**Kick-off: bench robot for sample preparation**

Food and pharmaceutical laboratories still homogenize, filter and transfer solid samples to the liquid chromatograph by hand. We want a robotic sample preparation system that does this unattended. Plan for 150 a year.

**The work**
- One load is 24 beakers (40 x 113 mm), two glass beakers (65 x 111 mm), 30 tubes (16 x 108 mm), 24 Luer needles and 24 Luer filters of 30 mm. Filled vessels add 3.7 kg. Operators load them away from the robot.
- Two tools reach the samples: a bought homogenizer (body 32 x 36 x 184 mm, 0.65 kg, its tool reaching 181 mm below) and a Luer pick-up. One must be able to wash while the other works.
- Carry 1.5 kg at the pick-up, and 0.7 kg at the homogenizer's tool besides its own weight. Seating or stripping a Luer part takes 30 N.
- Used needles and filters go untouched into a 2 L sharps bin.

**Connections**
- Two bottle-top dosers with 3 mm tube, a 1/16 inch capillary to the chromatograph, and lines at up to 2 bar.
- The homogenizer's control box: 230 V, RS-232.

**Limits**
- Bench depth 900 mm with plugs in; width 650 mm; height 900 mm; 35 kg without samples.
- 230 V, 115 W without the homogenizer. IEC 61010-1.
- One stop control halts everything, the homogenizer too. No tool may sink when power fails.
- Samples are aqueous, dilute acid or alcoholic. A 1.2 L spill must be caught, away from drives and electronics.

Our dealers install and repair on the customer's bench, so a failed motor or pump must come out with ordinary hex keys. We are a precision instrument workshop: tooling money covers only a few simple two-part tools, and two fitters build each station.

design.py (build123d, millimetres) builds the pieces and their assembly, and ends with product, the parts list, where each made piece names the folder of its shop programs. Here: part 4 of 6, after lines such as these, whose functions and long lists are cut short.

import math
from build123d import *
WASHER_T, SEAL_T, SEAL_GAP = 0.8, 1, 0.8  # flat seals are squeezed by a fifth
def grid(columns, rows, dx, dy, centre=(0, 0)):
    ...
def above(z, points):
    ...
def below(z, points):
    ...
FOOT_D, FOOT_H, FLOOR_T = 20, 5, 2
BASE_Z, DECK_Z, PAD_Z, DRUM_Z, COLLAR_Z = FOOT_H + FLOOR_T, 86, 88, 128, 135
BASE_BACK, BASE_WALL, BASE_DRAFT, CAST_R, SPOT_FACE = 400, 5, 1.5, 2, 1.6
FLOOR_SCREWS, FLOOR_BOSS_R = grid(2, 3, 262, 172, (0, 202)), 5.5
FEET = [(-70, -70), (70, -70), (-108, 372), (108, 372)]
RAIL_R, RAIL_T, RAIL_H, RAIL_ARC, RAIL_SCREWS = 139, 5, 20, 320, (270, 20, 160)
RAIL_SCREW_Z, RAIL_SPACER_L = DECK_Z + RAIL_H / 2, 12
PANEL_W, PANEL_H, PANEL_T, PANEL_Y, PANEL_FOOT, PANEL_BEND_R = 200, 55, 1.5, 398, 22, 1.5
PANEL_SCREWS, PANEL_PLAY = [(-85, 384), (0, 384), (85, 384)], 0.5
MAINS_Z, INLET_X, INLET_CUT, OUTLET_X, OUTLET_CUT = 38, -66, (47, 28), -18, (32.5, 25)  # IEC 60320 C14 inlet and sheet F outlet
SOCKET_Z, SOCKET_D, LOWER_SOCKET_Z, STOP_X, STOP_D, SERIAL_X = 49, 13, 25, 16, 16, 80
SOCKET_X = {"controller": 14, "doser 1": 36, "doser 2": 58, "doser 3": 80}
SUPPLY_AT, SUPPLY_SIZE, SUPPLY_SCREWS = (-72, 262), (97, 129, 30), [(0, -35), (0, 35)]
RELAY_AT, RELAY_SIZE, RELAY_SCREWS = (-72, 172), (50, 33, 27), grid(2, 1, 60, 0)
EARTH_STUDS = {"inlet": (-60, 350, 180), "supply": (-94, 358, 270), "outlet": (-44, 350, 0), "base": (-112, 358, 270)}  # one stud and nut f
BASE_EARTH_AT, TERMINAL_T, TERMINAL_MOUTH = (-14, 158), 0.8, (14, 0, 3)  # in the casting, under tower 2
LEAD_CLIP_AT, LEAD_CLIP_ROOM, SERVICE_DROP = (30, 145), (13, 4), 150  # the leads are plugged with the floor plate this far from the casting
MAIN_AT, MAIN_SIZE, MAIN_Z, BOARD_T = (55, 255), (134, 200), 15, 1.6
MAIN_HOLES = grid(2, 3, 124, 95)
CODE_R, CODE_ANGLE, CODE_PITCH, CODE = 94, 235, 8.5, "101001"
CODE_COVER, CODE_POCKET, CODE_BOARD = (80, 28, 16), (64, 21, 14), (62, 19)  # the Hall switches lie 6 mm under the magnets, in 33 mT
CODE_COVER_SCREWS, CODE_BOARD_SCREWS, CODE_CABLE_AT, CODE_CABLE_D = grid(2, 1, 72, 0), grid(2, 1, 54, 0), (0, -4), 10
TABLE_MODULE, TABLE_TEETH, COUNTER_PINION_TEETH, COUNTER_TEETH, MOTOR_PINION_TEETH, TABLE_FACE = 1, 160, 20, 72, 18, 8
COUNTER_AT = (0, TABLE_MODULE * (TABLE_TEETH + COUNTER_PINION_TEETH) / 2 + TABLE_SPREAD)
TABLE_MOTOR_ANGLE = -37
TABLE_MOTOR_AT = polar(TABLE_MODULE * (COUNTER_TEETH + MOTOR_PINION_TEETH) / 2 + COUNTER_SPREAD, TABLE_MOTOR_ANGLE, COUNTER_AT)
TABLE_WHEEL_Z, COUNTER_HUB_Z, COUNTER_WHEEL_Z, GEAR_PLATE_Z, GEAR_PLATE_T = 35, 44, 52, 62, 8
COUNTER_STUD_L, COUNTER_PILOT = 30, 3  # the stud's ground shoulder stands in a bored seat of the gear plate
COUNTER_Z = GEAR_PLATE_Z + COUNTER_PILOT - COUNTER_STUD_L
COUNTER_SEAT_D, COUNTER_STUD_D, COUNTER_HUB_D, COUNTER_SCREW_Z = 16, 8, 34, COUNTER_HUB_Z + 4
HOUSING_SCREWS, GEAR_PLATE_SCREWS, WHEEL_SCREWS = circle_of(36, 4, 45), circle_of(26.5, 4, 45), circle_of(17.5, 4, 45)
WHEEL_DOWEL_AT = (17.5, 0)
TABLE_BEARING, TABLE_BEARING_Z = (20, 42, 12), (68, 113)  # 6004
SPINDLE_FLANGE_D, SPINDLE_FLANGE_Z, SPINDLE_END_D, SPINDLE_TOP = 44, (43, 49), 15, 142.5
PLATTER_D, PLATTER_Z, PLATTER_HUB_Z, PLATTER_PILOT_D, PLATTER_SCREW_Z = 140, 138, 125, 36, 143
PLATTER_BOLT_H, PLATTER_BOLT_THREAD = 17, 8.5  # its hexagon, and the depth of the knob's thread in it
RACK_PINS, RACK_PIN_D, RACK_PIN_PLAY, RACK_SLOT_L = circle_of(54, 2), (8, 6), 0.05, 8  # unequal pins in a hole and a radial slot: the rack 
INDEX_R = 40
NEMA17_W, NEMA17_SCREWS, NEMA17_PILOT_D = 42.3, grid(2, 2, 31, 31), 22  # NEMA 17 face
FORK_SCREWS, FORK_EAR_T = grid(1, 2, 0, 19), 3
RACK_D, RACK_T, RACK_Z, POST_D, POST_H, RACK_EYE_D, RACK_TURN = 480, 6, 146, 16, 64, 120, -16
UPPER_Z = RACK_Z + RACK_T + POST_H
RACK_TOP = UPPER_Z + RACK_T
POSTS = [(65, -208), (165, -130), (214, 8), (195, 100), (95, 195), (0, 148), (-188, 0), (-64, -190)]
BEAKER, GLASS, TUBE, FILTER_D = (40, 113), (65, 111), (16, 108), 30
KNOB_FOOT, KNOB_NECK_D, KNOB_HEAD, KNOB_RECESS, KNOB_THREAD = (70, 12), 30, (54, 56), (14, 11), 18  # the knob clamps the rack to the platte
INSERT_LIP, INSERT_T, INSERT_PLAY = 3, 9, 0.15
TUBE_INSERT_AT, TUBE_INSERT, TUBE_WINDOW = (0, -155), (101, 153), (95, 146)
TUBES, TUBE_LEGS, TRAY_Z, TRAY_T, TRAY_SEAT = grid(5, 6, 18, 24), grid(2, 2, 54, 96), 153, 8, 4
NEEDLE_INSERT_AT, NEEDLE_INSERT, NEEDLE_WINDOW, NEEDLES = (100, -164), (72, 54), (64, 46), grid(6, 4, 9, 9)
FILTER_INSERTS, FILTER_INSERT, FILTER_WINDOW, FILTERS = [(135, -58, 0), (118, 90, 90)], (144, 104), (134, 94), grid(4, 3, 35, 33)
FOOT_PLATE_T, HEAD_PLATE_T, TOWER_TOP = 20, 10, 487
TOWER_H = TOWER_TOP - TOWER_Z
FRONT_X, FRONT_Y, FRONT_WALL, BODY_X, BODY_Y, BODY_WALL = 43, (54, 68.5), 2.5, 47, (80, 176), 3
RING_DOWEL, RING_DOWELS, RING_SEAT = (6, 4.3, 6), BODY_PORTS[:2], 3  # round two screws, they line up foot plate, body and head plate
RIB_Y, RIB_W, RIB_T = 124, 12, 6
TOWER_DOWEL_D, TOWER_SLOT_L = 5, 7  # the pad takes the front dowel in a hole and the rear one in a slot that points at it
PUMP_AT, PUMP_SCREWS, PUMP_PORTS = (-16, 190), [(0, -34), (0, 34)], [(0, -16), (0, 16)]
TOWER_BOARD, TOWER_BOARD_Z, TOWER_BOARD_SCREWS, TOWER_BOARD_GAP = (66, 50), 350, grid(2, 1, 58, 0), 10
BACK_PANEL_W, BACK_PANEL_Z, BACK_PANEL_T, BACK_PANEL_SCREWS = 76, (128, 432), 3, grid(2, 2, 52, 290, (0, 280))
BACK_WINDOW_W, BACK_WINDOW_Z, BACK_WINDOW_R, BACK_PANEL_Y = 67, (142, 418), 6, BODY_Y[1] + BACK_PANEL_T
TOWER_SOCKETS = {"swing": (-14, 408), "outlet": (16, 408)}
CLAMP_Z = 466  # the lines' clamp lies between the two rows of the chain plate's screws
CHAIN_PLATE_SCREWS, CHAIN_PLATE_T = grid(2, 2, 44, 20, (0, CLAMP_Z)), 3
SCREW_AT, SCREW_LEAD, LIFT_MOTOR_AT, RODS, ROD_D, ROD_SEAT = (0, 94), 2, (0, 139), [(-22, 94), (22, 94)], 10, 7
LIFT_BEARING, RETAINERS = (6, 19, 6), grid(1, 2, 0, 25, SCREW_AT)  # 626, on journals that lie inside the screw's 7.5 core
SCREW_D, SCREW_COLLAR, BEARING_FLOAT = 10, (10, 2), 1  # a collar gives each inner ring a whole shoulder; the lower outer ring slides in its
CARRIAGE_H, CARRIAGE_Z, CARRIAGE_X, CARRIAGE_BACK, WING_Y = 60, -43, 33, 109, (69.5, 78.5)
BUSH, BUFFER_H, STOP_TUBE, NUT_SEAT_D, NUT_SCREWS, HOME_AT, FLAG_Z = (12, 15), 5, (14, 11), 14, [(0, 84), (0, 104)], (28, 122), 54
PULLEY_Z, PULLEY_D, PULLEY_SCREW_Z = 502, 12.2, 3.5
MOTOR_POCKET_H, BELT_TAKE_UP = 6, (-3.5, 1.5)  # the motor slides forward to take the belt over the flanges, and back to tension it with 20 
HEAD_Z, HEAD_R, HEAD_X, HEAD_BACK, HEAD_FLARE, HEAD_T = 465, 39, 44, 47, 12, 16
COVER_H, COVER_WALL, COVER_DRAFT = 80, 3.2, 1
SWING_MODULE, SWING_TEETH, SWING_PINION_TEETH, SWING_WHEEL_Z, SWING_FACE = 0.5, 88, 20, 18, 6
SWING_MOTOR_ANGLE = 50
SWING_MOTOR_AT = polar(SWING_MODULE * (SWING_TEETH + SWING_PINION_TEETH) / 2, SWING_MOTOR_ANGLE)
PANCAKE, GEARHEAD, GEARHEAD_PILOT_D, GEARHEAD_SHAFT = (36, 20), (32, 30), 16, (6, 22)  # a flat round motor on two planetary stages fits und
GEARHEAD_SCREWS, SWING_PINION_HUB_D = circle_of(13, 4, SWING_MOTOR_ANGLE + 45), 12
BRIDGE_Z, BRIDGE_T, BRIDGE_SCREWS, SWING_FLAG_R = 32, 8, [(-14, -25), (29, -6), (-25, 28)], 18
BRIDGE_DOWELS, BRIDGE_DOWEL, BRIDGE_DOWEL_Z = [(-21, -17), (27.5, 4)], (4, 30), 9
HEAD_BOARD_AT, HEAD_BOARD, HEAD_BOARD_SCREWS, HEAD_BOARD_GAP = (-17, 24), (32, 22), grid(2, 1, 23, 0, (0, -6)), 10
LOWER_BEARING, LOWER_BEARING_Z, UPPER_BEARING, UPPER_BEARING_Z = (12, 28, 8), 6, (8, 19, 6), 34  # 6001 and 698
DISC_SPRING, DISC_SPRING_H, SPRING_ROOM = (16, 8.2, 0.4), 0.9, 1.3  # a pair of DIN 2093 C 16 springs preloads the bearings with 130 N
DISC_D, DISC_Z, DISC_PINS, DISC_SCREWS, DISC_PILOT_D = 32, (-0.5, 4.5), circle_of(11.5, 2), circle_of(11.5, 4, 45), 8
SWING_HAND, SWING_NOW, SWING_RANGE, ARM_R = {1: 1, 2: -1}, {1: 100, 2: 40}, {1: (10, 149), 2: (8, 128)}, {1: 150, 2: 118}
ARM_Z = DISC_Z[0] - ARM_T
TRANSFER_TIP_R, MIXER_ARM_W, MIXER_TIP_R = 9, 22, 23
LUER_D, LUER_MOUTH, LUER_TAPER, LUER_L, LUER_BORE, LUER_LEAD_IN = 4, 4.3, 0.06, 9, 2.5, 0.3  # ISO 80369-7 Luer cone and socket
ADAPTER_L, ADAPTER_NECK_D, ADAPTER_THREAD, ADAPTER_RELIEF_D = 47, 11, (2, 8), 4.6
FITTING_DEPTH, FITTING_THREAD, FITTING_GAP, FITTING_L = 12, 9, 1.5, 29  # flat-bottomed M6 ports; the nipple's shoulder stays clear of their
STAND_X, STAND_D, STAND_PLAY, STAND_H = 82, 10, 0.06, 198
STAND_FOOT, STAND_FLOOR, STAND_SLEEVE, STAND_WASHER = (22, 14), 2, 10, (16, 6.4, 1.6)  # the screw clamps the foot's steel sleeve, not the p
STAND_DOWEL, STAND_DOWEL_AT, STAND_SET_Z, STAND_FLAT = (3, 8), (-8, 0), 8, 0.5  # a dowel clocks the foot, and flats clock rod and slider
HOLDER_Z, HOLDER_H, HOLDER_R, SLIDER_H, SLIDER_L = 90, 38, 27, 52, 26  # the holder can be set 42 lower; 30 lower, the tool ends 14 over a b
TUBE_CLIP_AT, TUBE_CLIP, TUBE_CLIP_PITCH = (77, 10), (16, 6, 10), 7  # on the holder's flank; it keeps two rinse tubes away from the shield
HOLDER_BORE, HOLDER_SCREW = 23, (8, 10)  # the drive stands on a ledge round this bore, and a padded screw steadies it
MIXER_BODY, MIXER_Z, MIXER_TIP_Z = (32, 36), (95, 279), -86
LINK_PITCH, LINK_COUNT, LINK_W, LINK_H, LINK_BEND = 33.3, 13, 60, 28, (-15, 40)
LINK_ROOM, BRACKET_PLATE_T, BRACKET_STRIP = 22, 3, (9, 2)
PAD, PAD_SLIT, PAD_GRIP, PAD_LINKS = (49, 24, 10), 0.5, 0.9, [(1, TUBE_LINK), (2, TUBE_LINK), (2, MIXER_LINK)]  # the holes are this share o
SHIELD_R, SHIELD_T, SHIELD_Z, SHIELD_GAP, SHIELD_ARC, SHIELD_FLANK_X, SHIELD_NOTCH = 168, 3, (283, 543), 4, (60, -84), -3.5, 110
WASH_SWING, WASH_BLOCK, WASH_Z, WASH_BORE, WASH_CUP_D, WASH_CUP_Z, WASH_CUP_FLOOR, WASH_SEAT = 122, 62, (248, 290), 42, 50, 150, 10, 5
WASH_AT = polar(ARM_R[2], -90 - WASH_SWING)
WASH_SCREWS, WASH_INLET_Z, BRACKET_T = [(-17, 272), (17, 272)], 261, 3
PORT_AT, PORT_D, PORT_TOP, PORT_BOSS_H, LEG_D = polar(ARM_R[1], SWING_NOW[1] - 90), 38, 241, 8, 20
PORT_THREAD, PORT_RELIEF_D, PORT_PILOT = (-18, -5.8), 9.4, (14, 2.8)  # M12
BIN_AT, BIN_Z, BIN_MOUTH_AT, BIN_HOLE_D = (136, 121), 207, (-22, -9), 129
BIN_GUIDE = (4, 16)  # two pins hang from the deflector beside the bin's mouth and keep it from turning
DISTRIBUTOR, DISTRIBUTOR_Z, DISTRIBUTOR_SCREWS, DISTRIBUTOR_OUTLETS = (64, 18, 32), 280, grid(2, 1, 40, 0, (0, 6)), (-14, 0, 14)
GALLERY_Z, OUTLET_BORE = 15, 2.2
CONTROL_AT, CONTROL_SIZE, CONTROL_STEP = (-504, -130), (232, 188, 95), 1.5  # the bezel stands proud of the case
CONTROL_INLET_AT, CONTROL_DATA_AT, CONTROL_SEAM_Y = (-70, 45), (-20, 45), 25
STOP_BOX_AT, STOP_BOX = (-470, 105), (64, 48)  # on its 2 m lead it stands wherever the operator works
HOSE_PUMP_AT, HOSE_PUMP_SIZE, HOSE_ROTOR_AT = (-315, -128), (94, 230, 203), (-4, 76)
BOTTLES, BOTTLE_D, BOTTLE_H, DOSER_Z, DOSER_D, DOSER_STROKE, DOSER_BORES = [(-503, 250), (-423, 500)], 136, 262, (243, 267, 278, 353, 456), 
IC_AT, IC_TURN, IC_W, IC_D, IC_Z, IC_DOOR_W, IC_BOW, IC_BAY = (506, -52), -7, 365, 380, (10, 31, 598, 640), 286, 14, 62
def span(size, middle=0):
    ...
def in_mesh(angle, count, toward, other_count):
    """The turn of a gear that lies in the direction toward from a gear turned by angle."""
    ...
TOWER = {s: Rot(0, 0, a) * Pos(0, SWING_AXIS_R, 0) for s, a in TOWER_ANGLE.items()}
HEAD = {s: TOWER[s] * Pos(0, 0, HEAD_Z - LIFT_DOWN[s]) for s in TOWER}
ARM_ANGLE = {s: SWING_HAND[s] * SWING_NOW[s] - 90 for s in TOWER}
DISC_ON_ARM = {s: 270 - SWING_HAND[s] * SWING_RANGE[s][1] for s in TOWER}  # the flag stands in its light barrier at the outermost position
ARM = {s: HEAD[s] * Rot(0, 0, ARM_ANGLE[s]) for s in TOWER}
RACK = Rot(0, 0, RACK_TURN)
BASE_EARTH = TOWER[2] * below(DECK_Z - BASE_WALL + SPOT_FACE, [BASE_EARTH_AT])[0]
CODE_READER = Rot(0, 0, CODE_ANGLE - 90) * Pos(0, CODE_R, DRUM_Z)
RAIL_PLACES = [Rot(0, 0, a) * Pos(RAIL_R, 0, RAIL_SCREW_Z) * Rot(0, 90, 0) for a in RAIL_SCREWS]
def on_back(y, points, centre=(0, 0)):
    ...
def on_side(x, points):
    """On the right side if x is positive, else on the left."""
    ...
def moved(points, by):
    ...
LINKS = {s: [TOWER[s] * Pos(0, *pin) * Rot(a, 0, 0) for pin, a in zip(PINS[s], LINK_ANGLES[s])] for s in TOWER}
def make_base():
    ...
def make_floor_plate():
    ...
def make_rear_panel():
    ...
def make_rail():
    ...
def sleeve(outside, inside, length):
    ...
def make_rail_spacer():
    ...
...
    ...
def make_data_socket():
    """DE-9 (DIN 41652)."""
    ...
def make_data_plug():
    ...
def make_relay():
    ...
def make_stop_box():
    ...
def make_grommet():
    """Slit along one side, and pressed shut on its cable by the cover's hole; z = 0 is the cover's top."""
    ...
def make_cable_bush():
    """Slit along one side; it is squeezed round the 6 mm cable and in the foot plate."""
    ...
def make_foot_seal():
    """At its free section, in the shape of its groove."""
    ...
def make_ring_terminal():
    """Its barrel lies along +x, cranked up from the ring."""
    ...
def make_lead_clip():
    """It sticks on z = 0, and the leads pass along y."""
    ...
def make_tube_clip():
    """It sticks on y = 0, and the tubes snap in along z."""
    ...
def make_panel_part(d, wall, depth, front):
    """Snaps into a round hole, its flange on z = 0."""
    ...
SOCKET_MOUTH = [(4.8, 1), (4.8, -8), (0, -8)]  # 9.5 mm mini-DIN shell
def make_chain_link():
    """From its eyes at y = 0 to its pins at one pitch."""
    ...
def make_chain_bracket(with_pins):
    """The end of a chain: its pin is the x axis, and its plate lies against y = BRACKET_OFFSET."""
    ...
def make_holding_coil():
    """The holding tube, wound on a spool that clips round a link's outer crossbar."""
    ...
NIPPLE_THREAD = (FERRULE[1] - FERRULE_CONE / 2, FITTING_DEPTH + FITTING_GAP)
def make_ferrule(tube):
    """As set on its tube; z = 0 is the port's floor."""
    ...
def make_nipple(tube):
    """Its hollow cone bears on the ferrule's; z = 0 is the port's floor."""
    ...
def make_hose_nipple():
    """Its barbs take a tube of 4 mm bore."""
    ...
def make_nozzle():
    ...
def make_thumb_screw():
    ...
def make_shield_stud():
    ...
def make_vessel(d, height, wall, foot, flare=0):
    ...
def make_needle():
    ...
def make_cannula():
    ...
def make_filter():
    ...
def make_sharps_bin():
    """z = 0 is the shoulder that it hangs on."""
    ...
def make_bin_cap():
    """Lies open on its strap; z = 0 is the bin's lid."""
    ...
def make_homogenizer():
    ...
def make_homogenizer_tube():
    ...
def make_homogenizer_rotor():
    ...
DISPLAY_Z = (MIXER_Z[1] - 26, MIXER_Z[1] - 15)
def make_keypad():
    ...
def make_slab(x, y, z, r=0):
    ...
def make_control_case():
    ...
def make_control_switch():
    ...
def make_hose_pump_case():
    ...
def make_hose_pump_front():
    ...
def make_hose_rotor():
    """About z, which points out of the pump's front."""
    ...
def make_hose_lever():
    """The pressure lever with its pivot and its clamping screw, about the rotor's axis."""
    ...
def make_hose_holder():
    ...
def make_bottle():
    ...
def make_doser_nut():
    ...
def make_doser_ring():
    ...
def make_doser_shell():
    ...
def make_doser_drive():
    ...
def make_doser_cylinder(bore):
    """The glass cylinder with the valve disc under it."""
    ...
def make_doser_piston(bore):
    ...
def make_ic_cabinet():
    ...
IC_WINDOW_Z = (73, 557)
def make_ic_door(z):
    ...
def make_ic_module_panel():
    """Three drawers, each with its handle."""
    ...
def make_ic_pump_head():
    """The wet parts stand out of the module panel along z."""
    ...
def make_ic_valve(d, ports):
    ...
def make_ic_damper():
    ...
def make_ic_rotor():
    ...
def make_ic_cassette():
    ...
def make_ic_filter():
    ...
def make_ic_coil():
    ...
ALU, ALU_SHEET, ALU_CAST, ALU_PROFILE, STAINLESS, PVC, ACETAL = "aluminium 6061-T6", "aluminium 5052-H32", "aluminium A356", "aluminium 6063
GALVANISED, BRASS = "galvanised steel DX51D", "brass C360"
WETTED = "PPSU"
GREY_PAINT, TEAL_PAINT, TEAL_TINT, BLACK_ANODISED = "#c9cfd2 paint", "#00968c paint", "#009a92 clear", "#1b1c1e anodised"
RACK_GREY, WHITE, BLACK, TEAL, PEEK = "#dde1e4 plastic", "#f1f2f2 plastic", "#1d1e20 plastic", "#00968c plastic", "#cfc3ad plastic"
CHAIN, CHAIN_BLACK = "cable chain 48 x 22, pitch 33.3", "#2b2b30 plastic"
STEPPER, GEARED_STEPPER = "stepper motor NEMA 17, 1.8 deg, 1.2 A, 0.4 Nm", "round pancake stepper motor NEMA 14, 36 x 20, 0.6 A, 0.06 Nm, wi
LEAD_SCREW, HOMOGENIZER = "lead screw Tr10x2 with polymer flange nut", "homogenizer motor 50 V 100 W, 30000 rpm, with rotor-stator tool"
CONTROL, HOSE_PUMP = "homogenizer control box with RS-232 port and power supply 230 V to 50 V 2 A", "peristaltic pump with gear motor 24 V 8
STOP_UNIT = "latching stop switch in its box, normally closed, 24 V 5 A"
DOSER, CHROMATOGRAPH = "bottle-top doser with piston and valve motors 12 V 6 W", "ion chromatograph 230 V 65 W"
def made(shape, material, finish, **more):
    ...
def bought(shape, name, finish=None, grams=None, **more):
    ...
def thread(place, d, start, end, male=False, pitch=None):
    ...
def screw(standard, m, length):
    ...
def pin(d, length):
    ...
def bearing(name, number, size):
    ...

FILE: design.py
def pieces():
    """Each piece's shape and its entry in the product."""
    cap, button, sunk_head, grub = "ISO4762", "ISO7380", "ISO10642", "ISO4026"
    x, door = MIXER_BODY[0] / 2, (IC_Z[1] + 1, *IC_WINDOW_Z, IC_Z[2] - 2)
    return {
        "Base": made(make_base(), ALU_CAST, GREY_PAINT),
        "Floor plate": made(make_floor_plate(), GALVANISED, "zinc steel"),
        "Rear panel": made(make_rear_panel(), GALVANISED, "zinc steel"),
        "Rail": made(make_rail(), ALU_SHEET, BLACK_ANODISED),
        "Drip pan": made(make_drip_pan(), PVC, "#ccd2d4 plastic", inside="#4a4d4a plastic"),
        "Main board": made(make_main_board(), "FR4", "green"),
        "Tower board": made(make_tower_board(), "FR4", "green"),
        "Code board": made(make_code_board(), "FR4", "green"),
        "Head board": made(make_head_board(), "FR4", "green"),
        "Code cover": made(make_code_cover(), PVC, RACK_GREY),
        "Spindle housing": made(make_spindle_housing(), ALU, "aluminium"),
        "Bearing spacer": made(make_bearing_spacer(), ALU, "aluminium"),
        "Inner spacer": made(make_inner_spacer(), ALU, "aluminium"),
        "Spindle": made(make_spindle(), STAINLESS, "stainless steel"),
        "Platter": made(make_platter(), ALU, "aluminium"),
        "Platter bolt": made(make_platter_bolt(), STAINLESS, "stainless steel", threads=[thread(Pos(), 6, 0, -12, True), thread(Pos(), 6, PLATTER_BOLT_H, PLATTER_BOLT_H - PLATTER_BOLT_THREAD)]),
        "Gear plate": made(make_gear_plate(), ALU, "aluminium"),
        "Table wheel": made(make_table_wheel(), ACETAL, WHITE),
        "Counter pinion": made(make_counter_pinion(), BRASS, "brass"),
        "Counter wheel": made(make_counter_wheel(), ACETAL, WHITE),
        "Lower deck": made(make_lower_deck(), PVC, RACK_GREY),
        "Upper deck": made(make_upper_deck(), PVC, RACK_GREY),
        "Rack post": made(make_rack_post(), PVC, RACK_GREY),
        "Rack knob": made(make_rack_knob(), PVC, TEAL, threads=[thread(Pos(), 6, KNOB_RECESS[1], KNOB_RECESS[1] + KNOB_THREAD)]),
        "Tube insert": made(make_tube_insert(), PVC, RACK_GREY),
        "Tube tray": made(make_tube_tray(), PVC, RACK_GREY),
        "Insert leg": made(make_insert_leg(), PVC, RACK_GREY),
        "Needle insert": made(make_needle_insert(), ACETAL, "#dcdad2 plastic"),
        "Filter insert": made(make_filter_insert(), ACETAL, "#dcdad2 plastic"),
        "Tower front": made(make_tower_front(), ALU_PROFILE, GREY_PAINT),
        "Tower body": made(make_tower_body(), ALU_PROFILE, GREY_PAINT),
        "Tower panel": made(make_tower_panel(), ALU_SHEET, GREY_PAINT),
        "Foot plate": made(make_foot_plate(), ALU, "aluminium"),
        "Head plate": made(make_head_plate(), ALU, "aluminium"),
        "Tower cap": made(make_tower_cap(), "ABS", TEAL),
        "Stop sleeve": made(make_stop_sleeve(), ALU, "aluminium"),
        "Carriage": made(make_carriage(), ALU, BLACK_ANODISED),
        "Right jaw": made(make_right_jaw(), ALU, BLACK_ANODISED),
        "Left jaw": made(make_left_jaw(), ALU, BLACK_ANODISED),
        "Chain plate": made(make_chain_plate(), ALU_SHEET, BLACK_ANODISED),
        "Clamp pad": made(make_clamp_pad(), "rubber NBR", "black rubber"),
        "Clamp bar": made(make_clamp_bar(), ALU, BLACK_ANODISED),
        "Swing base": made(make_swing_base(), ALU, BLACK_ANODISED),
        "Swing cover": made(make_swing_cover(), ALU_CAST, TEAL_PAINT),
        "Bridge": made(make_bridge(), ALU, "aluminium"),
        "Swing shaft": made(make_swing_shaft(), STAINLESS, "stainless steel"),
        "Swing wheel": made(make_swing_wheel(), BRASS, "brass"),
        "Back plate": made(make_back_plate(), ALU_SHEET, BLACK_ANODISED),
        "Transfer arm": made(make_transfer_arm(), "PP", BLACK),
        "Homogenizer arm": made(make_homogenizer_arm(), "PP", BLACK),
        "Reinforcement": made(make_reinforcement(), ALU, BLACK_ANODISED),
        "Luer adapter": made(make_luer_adapter(), WETTED, PEEK, threads=[thread(Pos(), 6, *ADAPTER_THREAD, True)]),
        "Arm bush": made(make_arm_bush(), STAINLESS, "stainless steel", threads=[thread(Pos(), 6, 0, ARM_BUSH_L)]),
        "Stand rod": made(make_stand_rod(), STAINLESS, "stainless steel"),
        "Stand foot": made(make_stand_foot(), STAINLESS, "stainless steel"),
        "Drive holder": made(make_drive_holder(), ALU, BLACK_ANODISED),
        "Slider": made(make_slider(), ALU, BLACK_ANODISED),
        "Shield": made(make_shield(), "PETG", TEAL_TINT),
        "Wash head": made(make_wash_head(), PVC, "#b5b8b0 plastic"),
        "Wash cup": made(make_wash_cup(), PVC, "#b5b8b0 plastic"),
        "Wash bracket": made(make_wash_bracket(), ALU_SHEET, "aluminium"),
        "Distributor": made(make_distributor(), "PTFE", WHITE),
        "Side plate": made(make_side_plate(), ALU, "aluminium"),
        "Deflector": made(make_deflector(), ALU_SHEET, "aluminium"),
        "Bin holder": made(make_bin_holder(), ALU_SHEET, "aluminium"),
        "Luer port": made(make_luer_port(), WETTED, "#8fa3a8 plastic", threads=[thread(Pos(), 12, *PORT_THREAD, True)]),
        "Port leg": made(make_port_leg(), PVC, "#5d5f5e plastic", threads=[thread(Pos(), 12, LEG_H - LEG_THREAD, LEG_H)]),
        "Bin block": made(make_bin_block(), "PP", BLACK),

        **bearing("Table bearing", 6004, TABLE_BEARING), **bearing("Lift bearing", 626, LIFT_BEARING),
        **bearing("Lower bearing", 6001, LOWER_BEARING), **bearing("Upper bearing", 698, UPPER_BEARING),
        "Motor stator": bought(make_stator(NEMA17_W, 40, NEMA17_PILOT_D, NEMA17_SCREWS, 3), STEPPER, "dark grey paint", 220, threads=[thread(p, 3, 0, -4.5) for p in below(0, NEMA17_SCREWS)]),
        "Motor rotor": bought(make_rotor(NEMA17_W, 40, 24), STEPPER, "steel", 60),
        "Swing motor": bought(make_swing_motor(), GEARED_STEPPER, "dark grey paint", 185, threads=[thread(p, 3, 0, -5) for p in below(0, GEARHEAD_SCREWS)]),
        "Swing motor output": bought(make_gearhead_output(), GEARED_STEPPER, "steel", 30),
        "Table pinion": bought(hub_gear(TABLE_MODULE, MOTOR_PINION_TEETH, (COUNTER_WHEEL_Z - 0.5, GEAR_PLATE_Z - 1), 14, (COUNTER_HUB_Z + 1, COUNTER_WHEEL_Z), 5, 3, COUNTER_HUB_Z + 4),
                               "spur gear module 1, 18 teeth, bore 5", "steel", 22, material="steel C45", threads=[thread(on_side(-7, [(0, COUNTER_HUB_Z + 4)])[0], 3, 0, -4.5)]),
        "Swing pinion": bought(hub_gear(SWING_MODULE, SWING_PINION_TEETH, (SWING_WHEEL_Z - 0.5, SWING_HUB_Z[0] + 0.5), SWING_PINION_HUB_D, (SWING_HUB_Z[0] + 0.5, SWING_HUB_Z[1]), GEARHEAD_SHAFT[0], 3, sum(SWING_HUB_Z) / 2),
                               "spur gear module 0.5, 20 teeth, bore 6", "steel", 7, material="steel C45", threads=[thread(on_side(-SWING_PINION_HUB_D / 2, [(0, sum(SWING_HUB_Z) / 2)])[0], 3, 0, -3)]),
        "Counter stud": bought(make_revolved([(0, -COUNTER_STUD_L - 10), (3, -COUNTER_STUD_L - 10), (3, -COUNTER_STUD_L), (3.98, -COUNTER_STUD_L), (3.98, 0), (6.5, 0), (6.5, 5.5), (0, 5.5)]),
                               "shoulder screw ISO 7379 8x30 M6", "blackened steel", 18, material="alloy steel 42CrMo4", threads=[thread(Pos(), 6, -COUNTER_STUD_L, -COUNTER_STUD_L - 10, True)]),
        "Key": bought(make_key(), "parallel key DIN 6885 A 5x5x12", "steel", 2),
        "Light barrier": bought(make_light_barrier(), "slotted light barrier 5 V, 5 mm gap", BLACK, 4),
        "Guide rod": bought(make_pin(ROD_D, TOWER_H + 2 * ROD_SEAT - 0.5), "hardened and ground shaft 10 h6", "steel", 240, material="hardened shaft steel"),
        "Bush": bought(sleeve(BUSH[0] + 0.06, ROD_D + 0.06, BUSH[1]), "polymer plain bearing 10x12x15", "#d8cf9a plastic", 1),
        "Buffer": bought(sleeve(16, ROD_D - 0.3, BUFFER_H), "rubber buffer ring 10x16x5", "black rubber", 1, material="rubber NBR"),
        "Lead screw": bought(make_lead_screw(), LEAD_SCREW, "stainless steel", 195, threads=[thread(Pos(), LIFT_BEARING[0], TOWER_TOP + HEAD_PLATE_T - 0.5, PULLEY_Z - 0.3, True)]),
        "Screw collar": bought(sleeve(SCREW_COLLAR[0], LIFT_BEARING[0] + 0.05, SCREW_COLLAR[1]), "ground spacer ring 6x10x2", "steel", 0.8, material="steel C45"),
        "Lead nut": bought(make_lead_nut(), LEAD_SCREW, "#d8cf9a plastic", 4),
        "Pulley": bought(make_pulley(), "timing pulley GT2, 20 teeth, bore 5", "aluminium", 6, threads=[thread(on_side(-8, [(0, PULLEY_SCREW_Z)])[0], 3, 0, -5.5)]),
        "Belt": bought(make_belt(), "timing belt GT2 130 x 6", "black rubber", 2, material="rubber CR"),
        "Membrane pump": bought(make_membrane_pump(), "membrane liquid pump 24 V 5 W, 0.45 L/min", "#55585c plastic", 190, threads=[thread(p, 4, 0, -8) for p in on_back(0, PUMP_SCREWS)]),
        "Power supply": bought(make_power_supply(), "closed power supply 100-240 V to 24 V 4.5 A, with terminal cover", "zinc steel", 340, threads=[thread(p, 3, 0, -5) for p in below(0, SUPPLY_SCREWS)]),
        "Mains inlet": bought(make_mains_inlet(), "mains inlet IEC C14 with switch and fuse 4 A", BLACK, 35),
        "Mains outlet": bought(make_mains_socket(OUTLET_CUT, 24, 0), "snap-in mains outlet IEC 60320 F, 250 V 10 A", BLACK, 15),
        "Cord plug": bought(make_cord_plug(), "moulded plug of an IEC 60320 jumper cord", BLACK, 25),
        "Relay": bought(make_relay(), "flange-mounted power relay, coil 24 V 1.7 W, two NO contacts 250 V 16 A, insulated tabs", BLACK, 65),
        "Stop switch": bought(make_panel_part(STOP_D, PANEL_T, 28, [(6, 1), (6, 8), (12, 8), (12, 14, 4), (0, 14)]), STOP_UNIT, "red plastic", 18),
        "Stop box": bought(make_stop_box(), STOP_UNIT, "#e8c400 plastic", 120),
        "Stop socket": bought(make_panel_part(STOP_D, PANEL_T, 18, [(6, 1), (6, -10), (0, -10)]), "snap-in round panel socket, 2 pins, 8 A", BLACK, 8),
        "Stop plug": bought(make_revolved([(0, -9), (6, -9), (6, 1), (8, 1), (8, 22), (4, 34), (0, 34)]), "round plug, 2 pins, 8 A", BLACK, 12),
        "Serial socket": bought(make_panel_part(SOCKET_D, PANEL_T, 14, SOCKET_MOUTH), "snap-in mini-DIN panel socket, 6 pins", BLACK, 4),
        "Data plug": bought(make_data_plug(), "D-sub plug, 9 pins", "#8d9094 plastic", 15),
        "Panel socket": bought(make_panel_part(SOCKET_D, PANEL_T, 14, SOCKET_MOUTH), "snap-in mini-DIN panel socket, 8 pins", BLACK, 4),
        "Tower socket": bought(make_panel_part(SOCKET_D, BACK_PANEL_T, 14, SOCKET_MOUTH), "snap-in mini-DIN panel socket, 9 pins", BLACK, 4),
        "Outlet socket": bought(make_panel_part(SOCKET_D, BACK_PANEL_T, 14, SOCKET_MOUTH), "snap-in mini-DIN panel socket, 4 pins", BLACK, 4),
        "Plug": bought(make_revolved([(0, -7), (4.8, -7), (4.8, 1), (6, 1), (6, 18), (3.5, 28), (0, 28)]), "mini-DIN plug", "#8d9094 plastic", 6),
        "Sensor socket": bought(make_panel_part(8, COVER_WALL, 10, [(4, 1), (4, 9), (3, 9), (3, 2), (0, 2)]), "snap-in M8 panel socket for a beaker sensor", "chrome", 2),
        "Grommet": bought(make_grommet(), "slit cable grommet with bend guard, for 5 mm cable", "black rubber", 3, material="rubber CR"),
        "Cable bush": bought(make_cable_bush(), "slit rubber sealing bush 25 mm, for 6 mm cable", "black rubber", 12, material="rubber NBR"),
        "Foot seal": bought(make_foot_seal(), "O-ring NBR 104x2", "black rubber", 1.3, material="rubber NBR"),
        "Lead clip": bought(make_lead_clip(), "self-adhesive cable clip 13 x 4", WHITE, 1, material="PA6"),
        "Tube clip": bought(make_tube_clip(), "self-adhesive clip for two 3 mm tubes", BLACK, 1, material="PA6"),
        "Blind plug": bought(make_revolved([(0, -5), (2.2, -5), (2.85, -FRONT_WALL - 0.05), (2.45, -FRONT_WALL - 0.05), (2.45, 0), (4.5, 0), (4.5, 0.6), (2.5, 1.6), (0, 1.8)]), "blind plug 5 mm", "#c9cfd2 plastic", 0.2),
        "Chain link": bought(make_chain_link(), CHAIN, CHAIN_BLACK, 17, material="PA6-GF30"),
        "Rear bracket": bought(make_chain_bracket(True), CHAIN, CHAIN_BLACK, 15, material="PA6-GF30"),
        "Front bracket": bought(make_chain_bracket(False), CHAIN, CHAIN_BLACK, 15, material="PA6-GF30"),
        "Holding coil": bought(make_holding_coil(), "FEP holding tube 2 mm x 5 m on its clip spool", "#c8c8cc plastic", 60),
        "Nipple": bought(make_nipple(3), "M6 flangeless nipple for 3 mm tube", WHITE, 1, threads=[thread(Pos(), 6, *NIPPLE_THREAD[::-1], True)]),
        "Ferrule": bought(make_ferrule(3), "ETFE flangeless ferrule for 3 mm tube", WHITE, 0.1),
        "Capillary nipple": bought(make_nipple(1.6), "M6 flangeless nipple for 1/16 inch capillary", WHITE, 1, threads=[thread(Pos(), 6, *NIPPLE_THREAD[::-1], True)]),
        "Capillary ferrule": bought(make_ferrule(1.6), "ETFE flangeless ferrule for 1/16 inch capillary", WHITE, 0.1),
        "Hose nipple": bought(make_hose_nipple(), "M6 barbed nipple for 6 x 4 tube", WHITE, 1, threads=[thread(Pos(), 6, 0, -7, True)]),
        "Nipple seal": bought(sleeve(9, 6, SEAL_T), "FKM flat seal 6x9x1", "black rubber", 0.1, material="rubber FKM"),
        "Port seal": bought(sleeve(5, LUER_BORE, SEAL_T), "FKM flat seal 2.5x5x1", "black rubber", 0.1, material="rubber FKM"),
        "Nozzle": bought(make_nozzle(), "ETFE spray nozzle 10 mm", WHITE, 3),
        "Solvent tip": bought(make_revolved([(0.4, -18), (1, -18), (1.54, -15), (1.54, 0.5), (2.2, 0.5), (2.2, 3), (1.5, 3), (1.5, 12), (0.8, 12)]), "FEP dosing tip 3 mm", WHITE, 0.3),
        "Thumb screw": bought(make_thumb_screw(), "knurled thumb screw M4x12", BLACK, 5, threads=[thread(Pos(), 4, 0, -12, True)]),
        "Shield stud": bought(make_shield_stud(), "polyamide flange screw M4x12", BLACK, 2, threads=[thread(Pos(), 4, 0, -12, True)]),
        "Shield spacer": bought(sleeve(10, 4.2, SHIELD_GAP), "polyamide spacer 4.2x10x4", BLACK, 0.3),
        "Rail spacer": bought(make_rail_spacer(), "aluminium spacer 4.2x6x12", "aluminium", 0.5),
        "Bridge spacer": bought(sleeve(6, 3.2, BRIDGE_Z - HEAD_T), "aluminium spacer 3.2x6x16", "aluminium", 0.9),
        "Clamp spacer": bought(sleeve(6, 3.2, LINK_ROOM), "aluminium spacer 3.2x6x22", "aluminium", 1.2),
        "Board spacer": bought(make_nut(3, 5.5, TOWER_BOARD_GAP), "hexagon spacer M3x10", "brass", 1.6, threads=[thread(Pos(), 3, 0, TOWER_BOARD_GAP)]),
        "Head spacer": bought(make_spacer_bolt(3, 5.5, HEAD_BOARD_GAP, 6, 7), "hexagon spacer M3x10, male and female", "brass", 1.9, material=BRASS,
                              threads=[thread(Pos(), 3, 0, -6, True), thread(Pos(), 3, HEAD_BOARD_GAP, HEAD_BOARD_GAP - 7)]),
        "Ring dowel": bought(sleeve(*RING_DOWEL), "ring dowel 6x4.3x6", "steel", 0.6, material="steel C45"),
        "Standoff": bought(sleeve(4.2, 3, MAIN_Z - FOOT_H), f"STANDOFF M3x{MAIN_Z - FOOT_H}"),
        "Earth stud": bought(make_pin(4, 12), "STUD M4x12"),
        "Earth washer": bought(sleeve(8, 4.3, WASHER_T), "toothed lock washer DIN 6798 A 4.3", "stainless steel", 0.2),
        "Ring terminal": bought(make_ring_terminal(), "crimped ring terminal M4, 1.5 mm2", "zinc steel", 0.7, material="copper"),
        "Earth nut": bought(make_nut(4, 7, 3.2), "ISO4032 M4"),
        "Panel nut": bought(make_revolved([(1.5, -0.9), (2.1, -0.9), (2.1, 0), (3.15, 0), (3.15, 1.5), (1.5, 1.5)]), "CLINCH M3"),
        "Code board nut": bought(make_nut(3, 5.5, 2.4), "ISO4032 M3", "stainless steel"),
        "Washer": bought(sleeve(9, 4.3, WASHER_T), "ISO7089 M4", "stainless steel"),
        "Knob stud": bought(make_revolved([(0, -25), (2.4, -25), (3, -24.4), (3, 0), (0, 0)]), "ROD M6x25", "stainless steel"),
        "Index pin": bought(make_pin(3, 16), "grooved pin ISO 8740 3x16", "steel", 0.9),
        "Wall nut": bought(make_nut(4, 7, 3.2), "ISO4032 M4", "stainless steel"),
        "Screw nut": bought(make_nut(6, 10, 3), "ISO4035 M6"),
        "Retainer washer": bought(sleeve(9, 4.3, WASHER_T), "ISO7089 M4", "stainless steel"),
        "Stand washer": bought(sleeve(*STAND_WASHER), "washer 6.4x16x1.6", "stainless steel", 2.1, material=STAINLESS),
        "Platter washer": bought(sleeve(18, 6.4, 1.6), "washer DIN 9021 M6", "stainless steel", 2.8),
        "Shaft washer": bought(sleeve(11.4, 4.3, 1), "washer 4.3x11.4x1", "stainless steel", 0.7),
        "Arm sleeve": bought(make_arm_sleeve(), "flanged compression sleeve for M2, 4x8", "stainless steel", 0.8, material=STAINLESS),
        "Disc spring": bought(make_disc_spring(), "disc spring DIN 2093 C 16x8.2x0.4", "blackened steel", 0.5, material="spring steel", flexible=True),
        "Lift motor screw": bought(make_captive_washer_screw(), "socket screw M3x8 with captive washer", "stainless steel", 1, material=STAINLESS, threads=[thread(Pos(), 3, -0.5, -8, True)]),
        "Holder set screw": bought(make_padded_screw(), "set screw M8x10 with polyamide pad", "stainless steel", 2.5, material=STAINLESS, threads=[thread(Pos(), HOLDER_SCREW[0], HOLDER_SCREW[1], 2.5, True)]),
        "Foot": bought(make_revolved([(0, -FOOT_H), (0.42 * FOOT_D, -FOOT_H), (FOOT_D / 2, 0), (0, 0)]), f"FOOT {FOOT_D}x{FOOT_H}"),
        "Magnet": bought(make_pin(6, 3), "MAGNET 6x3"),
        "Tower dowel": pin(TOWER_DOWEL_D, 12), "Rack pin": pin(RACK_PIN_D[0], 20), "Small rack pin": pin(RACK_PIN_D[1], 20), "Wheel dowel": pin(4, 12), "Lift flag": pin(3, 24), "Swing flag": pin(2.5, 12), "Drive pin": pin(3, 8),
        "Bridge dowel": pin(*BRIDGE_DOWEL), "Bin guide": pin(*BIN_GUIDE), "Stand dowel": pin(*STAND_DOWEL),
        "Floor screw": screw(button, 4, 10), "Supply screw": screw(button, 3, 5), "Panel screw": screw(button, 3, 5), "Main board screw": screw(button, 3, 6), "Earth screw": screw(button, 4, 6),
        "Rail screw": screw(sunk_head, 4, 25), "Code cover screw": screw(sunk_head, 3, 20), "Code board screw": screw(sunk_head, 3, 6),
        "Housing screw": screw(cap, 5, 12), "Gear plate screw": screw(cap, 4, 14), "Wheel screw": screw(cap, 4, 14),
        "Motor screw": screw(cap, 3, 8), "Barrier screw": screw(cap, 3, 8), "Pinion set screw": screw(grub, 3, 4), "Counter set screw": screw(grub, 4, 10),
        "Post screw": screw(sunk_head, 5, 16), "Leg screw": screw(sunk_head, 4, 20), "Tower panel screw": screw(button, 3, 6),
        "Tower bolt": screw(cap, 6, 16), "Foot plate screw": screw(cap, 4, 30), "Head plate screw": screw(cap, 4, 25), "Cap screw": screw(sunk_head, 3, 8),
        "Retainer screw": screw(button, 4, 8), "Lead nut screw": screw(cap, 3, 10), "Pulley set screw": screw(grub, 3, 5), "Pump screw": screw(button, 4, 8),
        "Spacer screw": screw(button, 3, 6), "Tower board screw": screw(button, 3, 6), "Chain plate screw": screw(button, 4, 10), "Bracket screw": screw(button, 3, 8), "Clamp bar screw": screw(button, 3, 30),
        "Jaw screw": screw(sunk_head, 4, 12), "Clamp screw": screw(sunk_head, 4, 12), "Long jaw screw": screw(cap, 4, 20), "Back plate screw": screw(sunk_head, 4, 10),
        "Cover screw": screw(cap, 3, 16), "Bridge screw": screw(cap, 3, 30), "Gearhead screw": screw(cap, 3, 8), "Shaft screw": screw(cap, 4, 8),
        "Wheel set screw": screw(grub, 4, 5), "Swing set screw": screw(grub, 3, 3), "Arm screw": screw(cap, 2, 12), "Limit screw": screw(cap, 3, 8),
        "Stand screw": screw(button, 6, 25), "Stand set screw": screw(grub, 4, 6), "Slider screw": screw(cap, 3, 45), "Relay screw": screw(button, 3, 5), "Head board screw": screw(button, 3, 6), "Bin catch": screw(cap, 3, 4),
        "Wash screw": screw(button, 4, 8), "Wash head screw": screw(button, 4, 12), "Distributor screw": screw(cap, 4, 25), "Side plate screw": screw(sunk_head, 4, 16), "Station screw": screw(button, 4, 10),

        "Beaker": bought(make_vessel(*BEAKER, 1, 3), "PP sample beaker 120 mL", "#e9edf1 plastic", 14, material="PP", prop=True),
        "Glass beaker": bought(make_vessel(*GLASS, 1.6, 6, 2), "glass beaker 250 mL", "clear", 95, material="glass", prop=True),
        "Beaker lid": bought(make_revolved([(8, 0), (30, 0), (30, -4), (31.2, -4), (31.2, 0), (35, 0), (35, 2), (8, 2)]), "PP lid with hole, 65 mm", "#c5ccd0 plastic", 8, material="PP", prop=True),
        "Sample tube": bought(make_vessel(*TUBE, 0.8, 6), "PP sample tube 11 mL", "#cfe6f2 plastic", 4, material="PP", prop=True),
        "Needle": bought(make_needle(), "metal-free Luer needle", "#149a55 plastic", 0.2, material="PP", prop=True),
        "Cannula": bought(make_cannula(), "metal-free Luer needle", "#d8dcd8 plastic", 0.1, material="PP", prop=True),
        "Filter": bought(make_filter(), "Luer syringe filter 30 mm", WHITE, 3, material="PP", prop=True),
        "Sharps bin": bought(make_sharps_bin(), "sharps bin 2 L", "#e3b505 plastic", 150, material="PP"),
        "Bin cap": bought(make_bin_cap(), "sharps bin 2 L", "#a61e28 plastic", 12, material="PP"),

        "Homogenizer": bought(make_homogenizer(), HOMOGENIZER, WHITE, 430),
        "Homogenizer tube": bought(make_homogenizer_tube(), HOMOGENIZER, "stainless steel", 70),
        "Homogenizer rotor": bought(make_homogenizer_rotor(), HOMOGENIZER, "stainless steel", 150),
        "Keypad": bought(make_keypad(), HOMOGENIZER, "#8794ab plastic", 3),
        "Display": bought(make_slab((x, x + 0.8), span(20), DISPLAY_Z), HOMOGENIZER, "#9c1522 plastic", 1),
        "Control case": bought(make_control_case(), CONTROL, "#dfe2df plastic", 1900),
        "Control front": bought(make_slab(span(216), (1.5, 3), (19, 86)), CONTROL, "#727d88 paint", 60),
        "Control switch": bought(make_control_switch(), CONTROL, "#1fae62 plastic", 8),
        "Control socket": bought(make_revolved([(0, 0), (10, 0), (10, 4), (7.5, 4), (7.5, 1), (0, 1)]), CONTROL, "#3a3b3d plastic", 8),
        "Control mains inlet": bought(make_mains_inlet(), CONTROL, BLACK, 35),
        "Control data socket": bought(make_data_socket(), CONTROL, "zinc steel", 6),
        "Hose pump case": bought(make_hose_pump_case(), HOSE_PUMP, "#d5d9db paint", 1300),
        "Hose pump front": bought(make_hose_pump_front(), HOSE_PUMP, "#00837b paint", 90),
        "Hose rotor": bought(make_hose_rotor(), HOSE_PUMP, "stainless steel", 140),
        "Hose lever": bought(make_hose_lever(), HOSE_PUMP, "#aab0b4 plastic", 50),
        "Hose holder": bought(make_hose_holder(), HOSE_PUMP, BLACK, 25),
        "Bottle": bought(make_bottle(), "glass bottle 2 L, GL 45", "clear", 950, material="glass", threads=[thread(Pos(), 45, 245, BOTTLE_H, True, 4)]),
        "Doser nut": bought(make_doser_nut(), DOSER, "#00837b plastic", 30, threads=[thread(Pos(), 45, 245, BOTTLE_H, False, 4)]),
        "Doser ring": bought(make_doser_ring(), DOSER, "#b4c2cb plastic", 40),
        "Doser shell": bought(make_doser_shell(), DOSER, TEAL_TINT, 45),
        "Doser drive": bought(make_doser_drive(), DOSER, "#d9dde3 plastic", 400),
        "Doser lamp": bought(make_revolved([(0, -3), (1.5, -3), (1.5, 1, 1), (0, 1)]), DOSER, "#7cc43a plastic", 0.1),
        "Large cylinder": bought(make_doser_cylinder(DOSER_BORES[0]), DOSER, "clear", 70),
        "Small cylinder": bought(make_doser_cylinder(DOSER_BORES[1]), DOSER, "clear", 45),
        "Large piston": bought(make_doser_piston(DOSER_BORES[0]), DOSER, "#2e3436 plastic", 30),
        "Small piston": bought(make_doser_piston(DOSER_BORES[1]), DOSER, "#2e3436 plastic", 12),
        "IC cabinet": bought(make_ic_cabinet(), CHROMATOGRAPH, "#e4e6e6 paint", 27000),
        "IC door pane": bought(make_ic_door(IC_WINDOW_Z), CHROMATOGRAPH, "#2a9d9b clear", 650),
        "IC door foot": bought(make_ic_door(door[:2]), CHROMATOGRAPH, TEAL, 60),
        "IC door head": bought(make_ic_door(door[2:]), CHROMATOGRAPH, TEAL, 60),
        "IC module panel": bought(make_ic_module_panel(), CHROMATOGRAPH, "#00736d paint", 600),
        "IC detector": bought(make_slab((-IC_DOOR_W / 2 + 14, 100), (IC_BAY - 2, IC_BAY), (488, door[3])), CHROMATOGRAPH, "#2c3538 paint", 130),
        "IC pump head": bought(make_ic_pump_head(), CHROMATOGRAPH, "#9a8f74 plastic", 220),
        "IC purge valve": bought(make_ic_valve(32, 2), CHROMATOGRAPH, "#9a8f74 plastic", 40),
        "IC injection valve": bought(make_ic_valve(26, 6), CHROMATOGRAPH, "#4b4a42 plastic", 90),
        "IC damper": bought(make_ic_damper(), CHROMATOGRAPH, "stainless steel", 250),
        "IC suppressor": bought(make_ic_rotor(), CHROMATOGRAPH, WHITE, 40),
        "IC cassette": bought(make_ic_cassette(), CHROMATOGRAPH, WHITE, 90),
        "IC filter": bought(make_ic_filter(), CHROMATOGRAPH, "#9a8f74 plastic", 8),
        "IC coil": bought(make_ic_coil(), CHROMATOGRAPH, "#9a8f74 plastic", 15),
        "IC lead-through": bought(make_revolved([(0, 0), (7, 0), (7, 3, 1), (0, 3)]), CHROMATOGRAPH, "#d9c3a0 plastic", 1),
        "IC lamp": bought(make_slab(span(7), span(3), (0, 0.8), 1), CHROMATOGRAPH, "#8fb92e plastic", 0.1),
    }


# ---------------------------------------------------------------- places

SIDES, FLIP, TOWARD_FRONT = (1, 2), Rot(180, 0, 0), Rot(90, 0, 0)
COUNTER_TURN = in_mesh(RACK_TURN, TABLE_TEETH, 90, COUNTER_PINION_TEETH)
COUNTER = Pos(*COUNTER_AT) * Rot(0, 0, COUNTER_TURN)
TABLE_PINION = Pos(*TABLE_MOTOR_AT) * Rot(0, 0, in_mesh(COUNTER_TURN, COUNTER_TEETH, TABLE_MOTOR_ANGLE, MOTOR_PINION_TEETH))

SWING_PINION = {s: HEAD[s] * Pos(*SWING_MOTOR_AT) * Rot(0, 0, in_mesh(ARM_ANGLE[s] + DISC_ON_ARM[s], SWING_TEETH, SWING_MOTOR_ANGLE, SWING_PINION_TEETH)) for s in SIDES}
CARRIAGE = {s: HEAD[s] * Pos(0, 0, CARRIAGE_Z) for s in SIDES}
TOWER_BOARD_AT = Pos(0, BODY_Y[1] - TOWER_BOARD_GAP, TOWER_BOARD_Z) * TOWARD_FRONT
TUBE_RACK, NEEDLE_RACK = RACK * Pos(*TUBE_INSERT_AT), RACK * Pos(*NEEDLE_INSERT_AT)
FILTER_RACKS = [RACK * Pos(x, y) * Rot(0, 0, turn) for x, y, turn in FILTER_INSERTS]
MIXER, WASH, PORT, BIN = ARM[2] * Pos(ARM_R[2], 0), TOWER[2] * Pos(*WASH_AT), TOWER[1] * Pos(*PORT_AT), TOWER[1] * Pos(*BIN_AT, BIN_Z)
MANIFOLD = TOWER[2] * Pos(0, BACK_PANEL_Y, DISTRIBUTOR_Z)
CONTROL_BOX, PUMP_UNIT, IC = Pos(*CONTROL_AT), Pos(*HOSE_PUMP_AT), Pos(*IC_AT) * Rot(0, 0, IC_TURN)
PUMP_HEAD = PUMP_UNIT * Pos(HOSE_ROTOR_AT[0], 0, HOSE_ROTOR_AT[1]) * TOWARD_FRONT
DOSERS = [Pos(*at) for at in BOTTLES]
GEAR_PLATE_TOP, HEAD_PLATE_TOP, BRIDGE_TOP, INSERT_TOP = GEAR_PLATE_Z + GEAR_PLATE_T, TOWER_TOP + HEAD_PLATE_T, BRIDGE_Z + BRIDGE_T, RACK_TOP + INSERT_LIP
INLETS = [WASH * Pos(0, 0, WASH_CUP_Z) * FLIP, WASH * on_back(WASH_BLOCK / 2, [(0, WASH_INLET_Z)])[0], MANIFOLD * on_side(DISTRIBUTOR[0] / 2, [(DISTRIBUTOR[1] / 2, GALLERY_Z)])[0]]
HOSE_NIPPLES = DRAIN_NIPPLE, WASH_NIPPLE, RINSE_NIPPLE = [inlet * Pos(0, 0, SEAL_GAP) for inlet in INLETS]
ARM_FITTING, PORT_FITTING = ARM[1] * Pos(ARM_R[1], 0, ARM_Z + ADAPTER_THREAD[1]), PORT * Pos(0, 0, BIN_Z + PORT_THREAD[0] + FITTING_DEPTH) * FLIP
OUTLET_FITTINGS = [MANIFOLD * Pos(x, DISTRIBUTOR[1] / 2, DISTRIBUTOR[2] - FITTING_DEPTH) for x in DISTRIBUTOR_OUTLETS]
EARTH_POINTS = {**{name: Pos(x, y, BASE_Z) * Rot(0, 0, turn) for name, (x, y, turn) in EARTH_STUDS.items()}, "casting": BASE_EARTH * Rot(0, 0, 105)}
STAND, TUBE_CLIP_PLACE = ARM[2] * Pos(STAND_X, 0, DISC_Z[0]), ARM[2] * Pos(TUBE_CLIP_AT[0], MIXER_ARM_W / 2, HOLDER_Z + TUBE_CLIP_AT[1])
REAR_CLAMP = Pos(0, BODY_Y[1] + CHAIN_PLATE_T + LINK_ROOM / 2, CLAMP_Z)
PADS = [*(TOWER[s] * REAR_CLAMP for s in SIDES), *(LINKS[s][k - 1] * Pos(0, LINK_PITCH / 2) * TOWARD_FRONT for s, k in PAD_LINKS)]
LIFT_MOTOR_Z, RACK_PIN_PLACES = TOWER_TOP + MOTOR_POCKET_H, [RACK * p for p in above(PLATTER_Z, RACK_PINS)]
SEAL_Z = (SEAL_GAP - SEAL_T) / 2
PLUGS = [*(TOWER[s] * on_back(BACK_PANEL_Y, [TOWER_SOCKETS[socket]])[0] for s, socket in ((1, "swing"), (2, "swing"), (2, "outlet"))), *on_back(PANEL_Y, [(SOCKET_X[f"doser {k}"], SOCKET_Z) for k in SIDES])]
STOP_SOCKET, SERIAL_SOCKET = on_back(PANEL_Y, [(STOP_X, LOWER_SOCKET_Z), (SERIAL_X, LOWER_SOCKET_Z)])
CONTROL_INLET, CONTROL_DATA = (CONTROL_BOX * Pos(x, CONTROL_SIZE[1], z) for x, z in (CONTROL_INLET_AT, CONTROL_DATA_AT))
OUTLET, STOP_STATION, TOWARD_BACK = Pos(OUTLET_X, PANEL_Y, MAINS_Z), Pos(*STOP_BOX_AT), Rot(-90, 0, 0)
CORD_PLUGS = [OUTLET * TOWARD_BACK, CONTROL_INLET * Pos(INLET_MOUTH_X, 0, 0) * TOWARD_BACK]
HEAD_BOARD_PLACE, SPRING_MIDDLE = Pos(*HEAD_BOARD_AT, BRIDGE_TOP + HEAD_BOARD_GAP), BRIDGE_TOP + SPRING_ROOM / 2
SHIELD_X = BODY_X + SHIELD_GAP


def each(frames, places):
    """The same places on both sides, tower 1 first."""
    return [frames[s] * p for s in SIDES for p in places]


def at(frame, places):
    return [frame * p for p in places]


def on_flanks(z):
    """On both sides of each tower; tower 1 has the shield under them."""
    return [TOWER[s] * on_side(x, [(RIB_Y, z)])[0] for s, half in zip(SIDES, (SHIELD_X + SHIELD_T, BODY_X)) for x in span(2 * half)]


def on_ic(points):
    return [IC * Pos(x, IC_BAY - 2, z) * TOWARD_FRONT for x, z in points]


if __name__ == "__main__":
    PIECES = pieces()

    def copies(name, *places):
        shape = PIECES[name][0]
        shape.label = name
        return [p * shape for group in places for p in (group if isinstance(group, list) else [group])]

    assembly = Compound(children=[
        *copies("Base", Pos()),  # Base
        *copies("Floor plate", Pos(0, 0, FOOT_H)),  # Floor plate
        *copies("Floor screw", below(FOOT_H, FLOOR_SCREWS)),  # Floor screw
        *copies("Foot", above(FOOT_H, FEET)),  # Foot
        *copies("Rear panel", Pos(0, 0, BASE_Z)),  # Rear panel
        *copies("Panel screw", above(BASE_Z + PANEL_T, PANEL_SCREWS)),  # Panel screw
        *copies("Panel nut", below(FOOT_H, PANEL_SCREWS + moved(RELAY_SCREWS, RELAY_AT))),  # Panel nut
        *copies("Mains inlet", Pos(INLET_X, PANEL_Y, MAINS_Z)),  # Mains inlet
        *copies("Mains outlet", OUTLET),  # Mains outlet
        *copies("Cord plug", CORD_PLUGS),  # Cord plug
        *copies("Relay", Pos(*RELAY_AT, BASE_Z)),  # Relay
        *copies("Relay screw", above(BASE_Z + PANEL_T, moved(RELAY_SCREWS, RELAY_AT))),  # Relay screw
        *copies("Stop box", STOP_STATION),  # Stop box
        *copies("Stop switch", STOP_STATION * Pos(0, 0, STOP_BOX[1])),  # Stop switch
        *copies("Stop socket", STOP_SOCKET),  # Stop socket
        *copies("Stop plug", STOP_SOCKET),  # Stop plug
        *copies("Serial socket", SERIAL_SOCKET),  # Serial socket
        *copies("Data plug", CONTROL_DATA * TOWARD_BACK),  # Data plug
        *copies("Panel socket", on_back(PANEL_Y, [(x, SOCKET_Z) for x in SOCKET_X.values()])),  # Panel socket
        *copies("Plug", PLUGS, SERIAL_SOCKET),  # Plug
        *copies("Power supply", Pos(*SUPPLY_AT, BASE_Z)),  # Power supply
        *copies("Supply screw", below(FOOT_H, moved(SUPPLY_SCREWS, SUPPLY_AT))),  # Supply screw
        *copies("Earth stud", [EARTH_POINTS[name] * Pos(0, 0, -FLOOR_T) for name in EARTH_STUDS]),  # Earth stud
        *copies("Earth washer", list(EARTH_POINTS.values())),  # Earth washer
        *copies("Ring terminal", [p * Pos(0, 0, WASHER_T) for p in EARTH_POINTS.values()]),  # Ring terminal
        *copies("Earth nut", [EARTH_POINTS[name] * Pos(0, 0, WASHER_T + TERMINAL_T) for name in EARTH_STUDS]),  # Earth nut
        *copies("Earth screw", BASE_EARTH * Pos(0, 0, WASHER_T + TERMINAL_T)),  # Earth screw
        *copies("Lead clip", below(DECK_Z - BASE_WALL, [LEAD_CLIP_AT])),  # Lead clip
        *copies("Standoff", above(FOOT_H, moved(MAIN_HOLES, MAIN_AT))),  # Standoff
        *copies("Main board", Pos(*MAIN_AT, MAIN_Z)),  # Main board
        *copies("Main board screw", above(MAIN_Z + BOARD_T, moved(MAIN_HOLES, MAIN_AT))),  # Main board screw
        *copies("Rail", Pos()),  # Rail
        *copies("Rail spacer", [p * Pos(0, 0, -RAIL_T - RAIL_SPACER_L) for p in RAIL_PLACES]),  # Rail spacer
        *copies("Rail screw", RAIL_PLACES),  # Rail screw
        *copies("Drip pan", Pos()),  # Drip pan
        *copies("Code cover", CODE_READER),  # Code cover
        *copies("Code cover screw", at(CODE_READER, above(CODE_COVER[2], CODE_COVER_SCREWS))),  # Code cover screw
        *copies("Code board", CODE_READER * Pos(0, 0, CODE_POCKET[2]) * FLIP),  # Code board
        *copies("Code board screw", at(CODE_READER, above(CODE_COVER[2], CODE_BOARD_SCREWS))),  # Code board screw
        *copies("Code board nut", at(CODE_READER, below(CODE_POCKET[2] - BOARD_T, CODE_BOARD_SCREWS))),  # Code board nut
        *copies("Spindle housing", Pos()),  # Spindle housing
        *copies("Housing screw", above(DRUM_Z - SPOT_FACE, HOUSING_SCREWS)),  # Housing screw
        *copies("Table bearing inner ring", [Pos(0, 0, z) for z in TABLE_BEARING_Z]),  # Table bearing inner ring
        *copies("Table bearing outer ring", [Pos(0, 0, z) for z in TABLE_BEARING_Z]),  # Table bearing outer ring
        *copies("Bearing spacer", Pos(0, 0, TABLE_BEARING_Z[0] + TABLE_BEARING[2])),  # Bearing spacer
        *copies("Inner spacer", Pos(0, 0, TABLE_BEARING_Z[0] + TABLE_BEARING[2])),  # Inner spacer
        *copies("Gear plate", Pos(0, 0, GEAR_PLATE_Z)),  # Gear plate
        *copies("Gear plate screw", below(GEAR_PLATE_Z, GEAR_PLATE_SCREWS)),  # Gear plate screw
        *copies("Motor stator", each(TOWER, below(LIFT_MOTOR_Z, [LIFT_MOTOR_AT])), Pos(*TABLE_MOTOR_AT, GEAR_PLATE_TOP)),  # Motor stator
        *copies("Motor rotor", each(TOWER, below(LIFT_MOTOR_Z, [LIFT_MOTOR_AT])), TABLE_PINION * Pos(0, 0, GEAR_PLATE_TOP)),  # Motor rotor
        *copies("Motor screw", below(GEAR_PLATE_TOP - 4.5, moved(NEMA17_SCREWS, TABLE_MOTOR_AT))),  # Motor screw
        *copies("Lift motor screw", each(TOWER, above(HEAD_PLATE_TOP + 0.5, moved(NEMA17_SCREWS, LIFT_MOTOR_AT)))),  # Lift motor screw
        *copies("Table pinion", TABLE_PINION),  # Table pinion
        *copies("Pinion set screw", at(TABLE_PINION, on_side(-6, [(0, COUNTER_HUB_Z + 4)]))),  # Pinion set screw
        *copies("Counter stud", below(COUNTER_Z, [COUNTER_AT])),  # Counter stud
        *copies("Counter pinion", COUNTER),  # Counter pinion
        *copies("Counter wheel", COUNTER),  # Counter wheel
        *copies("Counter set screw", at(COUNTER, on_side(-COUNTER_HUB_D / 2, [(0, COUNTER_SCREW_Z)]))),  # Counter set screw
        *copies("Spindle", RACK),  # Spindle
        *copies("Table wheel", RACK * Pos(0, 0, TABLE_WHEEL_Z)),  # Table wheel
        *copies("Wheel screw", at(RACK, below(TABLE_WHEEL_Z - WASHER_T, WHEEL_SCREWS))),  # Wheel screw
        *copies("Washer", at(RACK, below(TABLE_WHEEL_Z, WHEEL_SCREWS)), at(MANIFOLD, on_back(DISTRIBUTOR[1], DISTRIBUTOR_SCREWS))),  # Washer
        *copies("Wheel dowel", at(RACK, below(SPINDLE_FLANGE_Z[1], [WHEEL_DOWEL_AT]))),  # Wheel dowel
        *copies("Index pin", RACK * Pos(INDEX_R, 0, TABLE_WHEEL_Z)),  # Index pin
        *copies("Key", RACK),  # Key
        *copies("Platter", RACK),  # Platter
        *copies("Platter washer", Pos(0, 0, PLATTER_SCREW_Z)),  # Platter washer
        *copies("Platter bolt", Pos(0, 0, PLATTER_SCREW_Z + 1.6)),  # Platter bolt
        *copies("Rack pin", RACK_PIN_PLACES[0]),  # Rack pin
        *copies("Small rack pin", RACK_PIN_PLACES[1]),  # Small rack pin
        *copies("Light barrier", each(TOWER, below(TOWER_TOP, [HOME_AT])), each(HEAD, below(BRIDGE_TOP + FORK_EAR_T, [(-SWING_FLAG_R, 0)])), below(GEAR_PLATE_Z, [(-INDEX_R, 0)])),  # Light barrier
        *copies("Barrier screw", each(TOWER, below(TOWER_TOP - FORK_EAR_T, moved(FORK_SCREWS, HOME_AT))), each(HEAD, above(BRIDGE_TOP + FORK_EAR_T, moved(FORK_SCREWS, (-SWING_FLAG_R, 0)))), below(GEAR_PLATE_Z - FORK_EAR_T, moved(FORK_SCREWS, (-INDEX_R, 0)))),  # Barrier screw
        *copies("Lower deck", RACK * Pos(0, 0, RACK_Z)),  # Lower deck
        *copies("Upper deck", RACK * Pos(0, 0, UPPER_Z)),  # Upper deck
        *copies("Rack post", at(RACK, above(RACK_Z + RACK_T, POSTS))),  # Rack post
        *copies("Post screw", at(RACK, below(RACK_Z, POSTS) + above(RACK_TOP, POSTS))),  # Post screw
        *copies("Rack knob", RACK * Pos(0, 0, RACK_Z + RACK_T)),  # Rack knob
        *copies("Knob stud", Pos(0, 0, RACK_Z + RACK_T + KNOB_RECESS[1] + KNOB_THREAD - 2)),  # Knob stud
        *copies("Magnet", at(RACK, above(RACK_Z, [p for p, digit in zip(grid(len(CODE), 1, CODE_PITCH, 0, (0, -CODE_R)), CODE) if digit == "1"]))),  # Magnet
        *copies("Tube insert", TUBE_RACK * Pos(0, 0, RACK_TOP)),  # Tube insert
        *copies("Tube tray", TUBE_RACK * Pos(0, 0, TRAY_Z)),  # Tube tray
        *copies("Insert leg", at(TUBE_RACK, above(TRAY_Z + TRAY_T, TUBE_LEGS))),  # Insert leg
        *copies("Leg screw", at(TUBE_RACK, below(TRAY_Z, TUBE_LEGS) + above(INSERT_TOP, TUBE_LEGS))),  # Leg screw
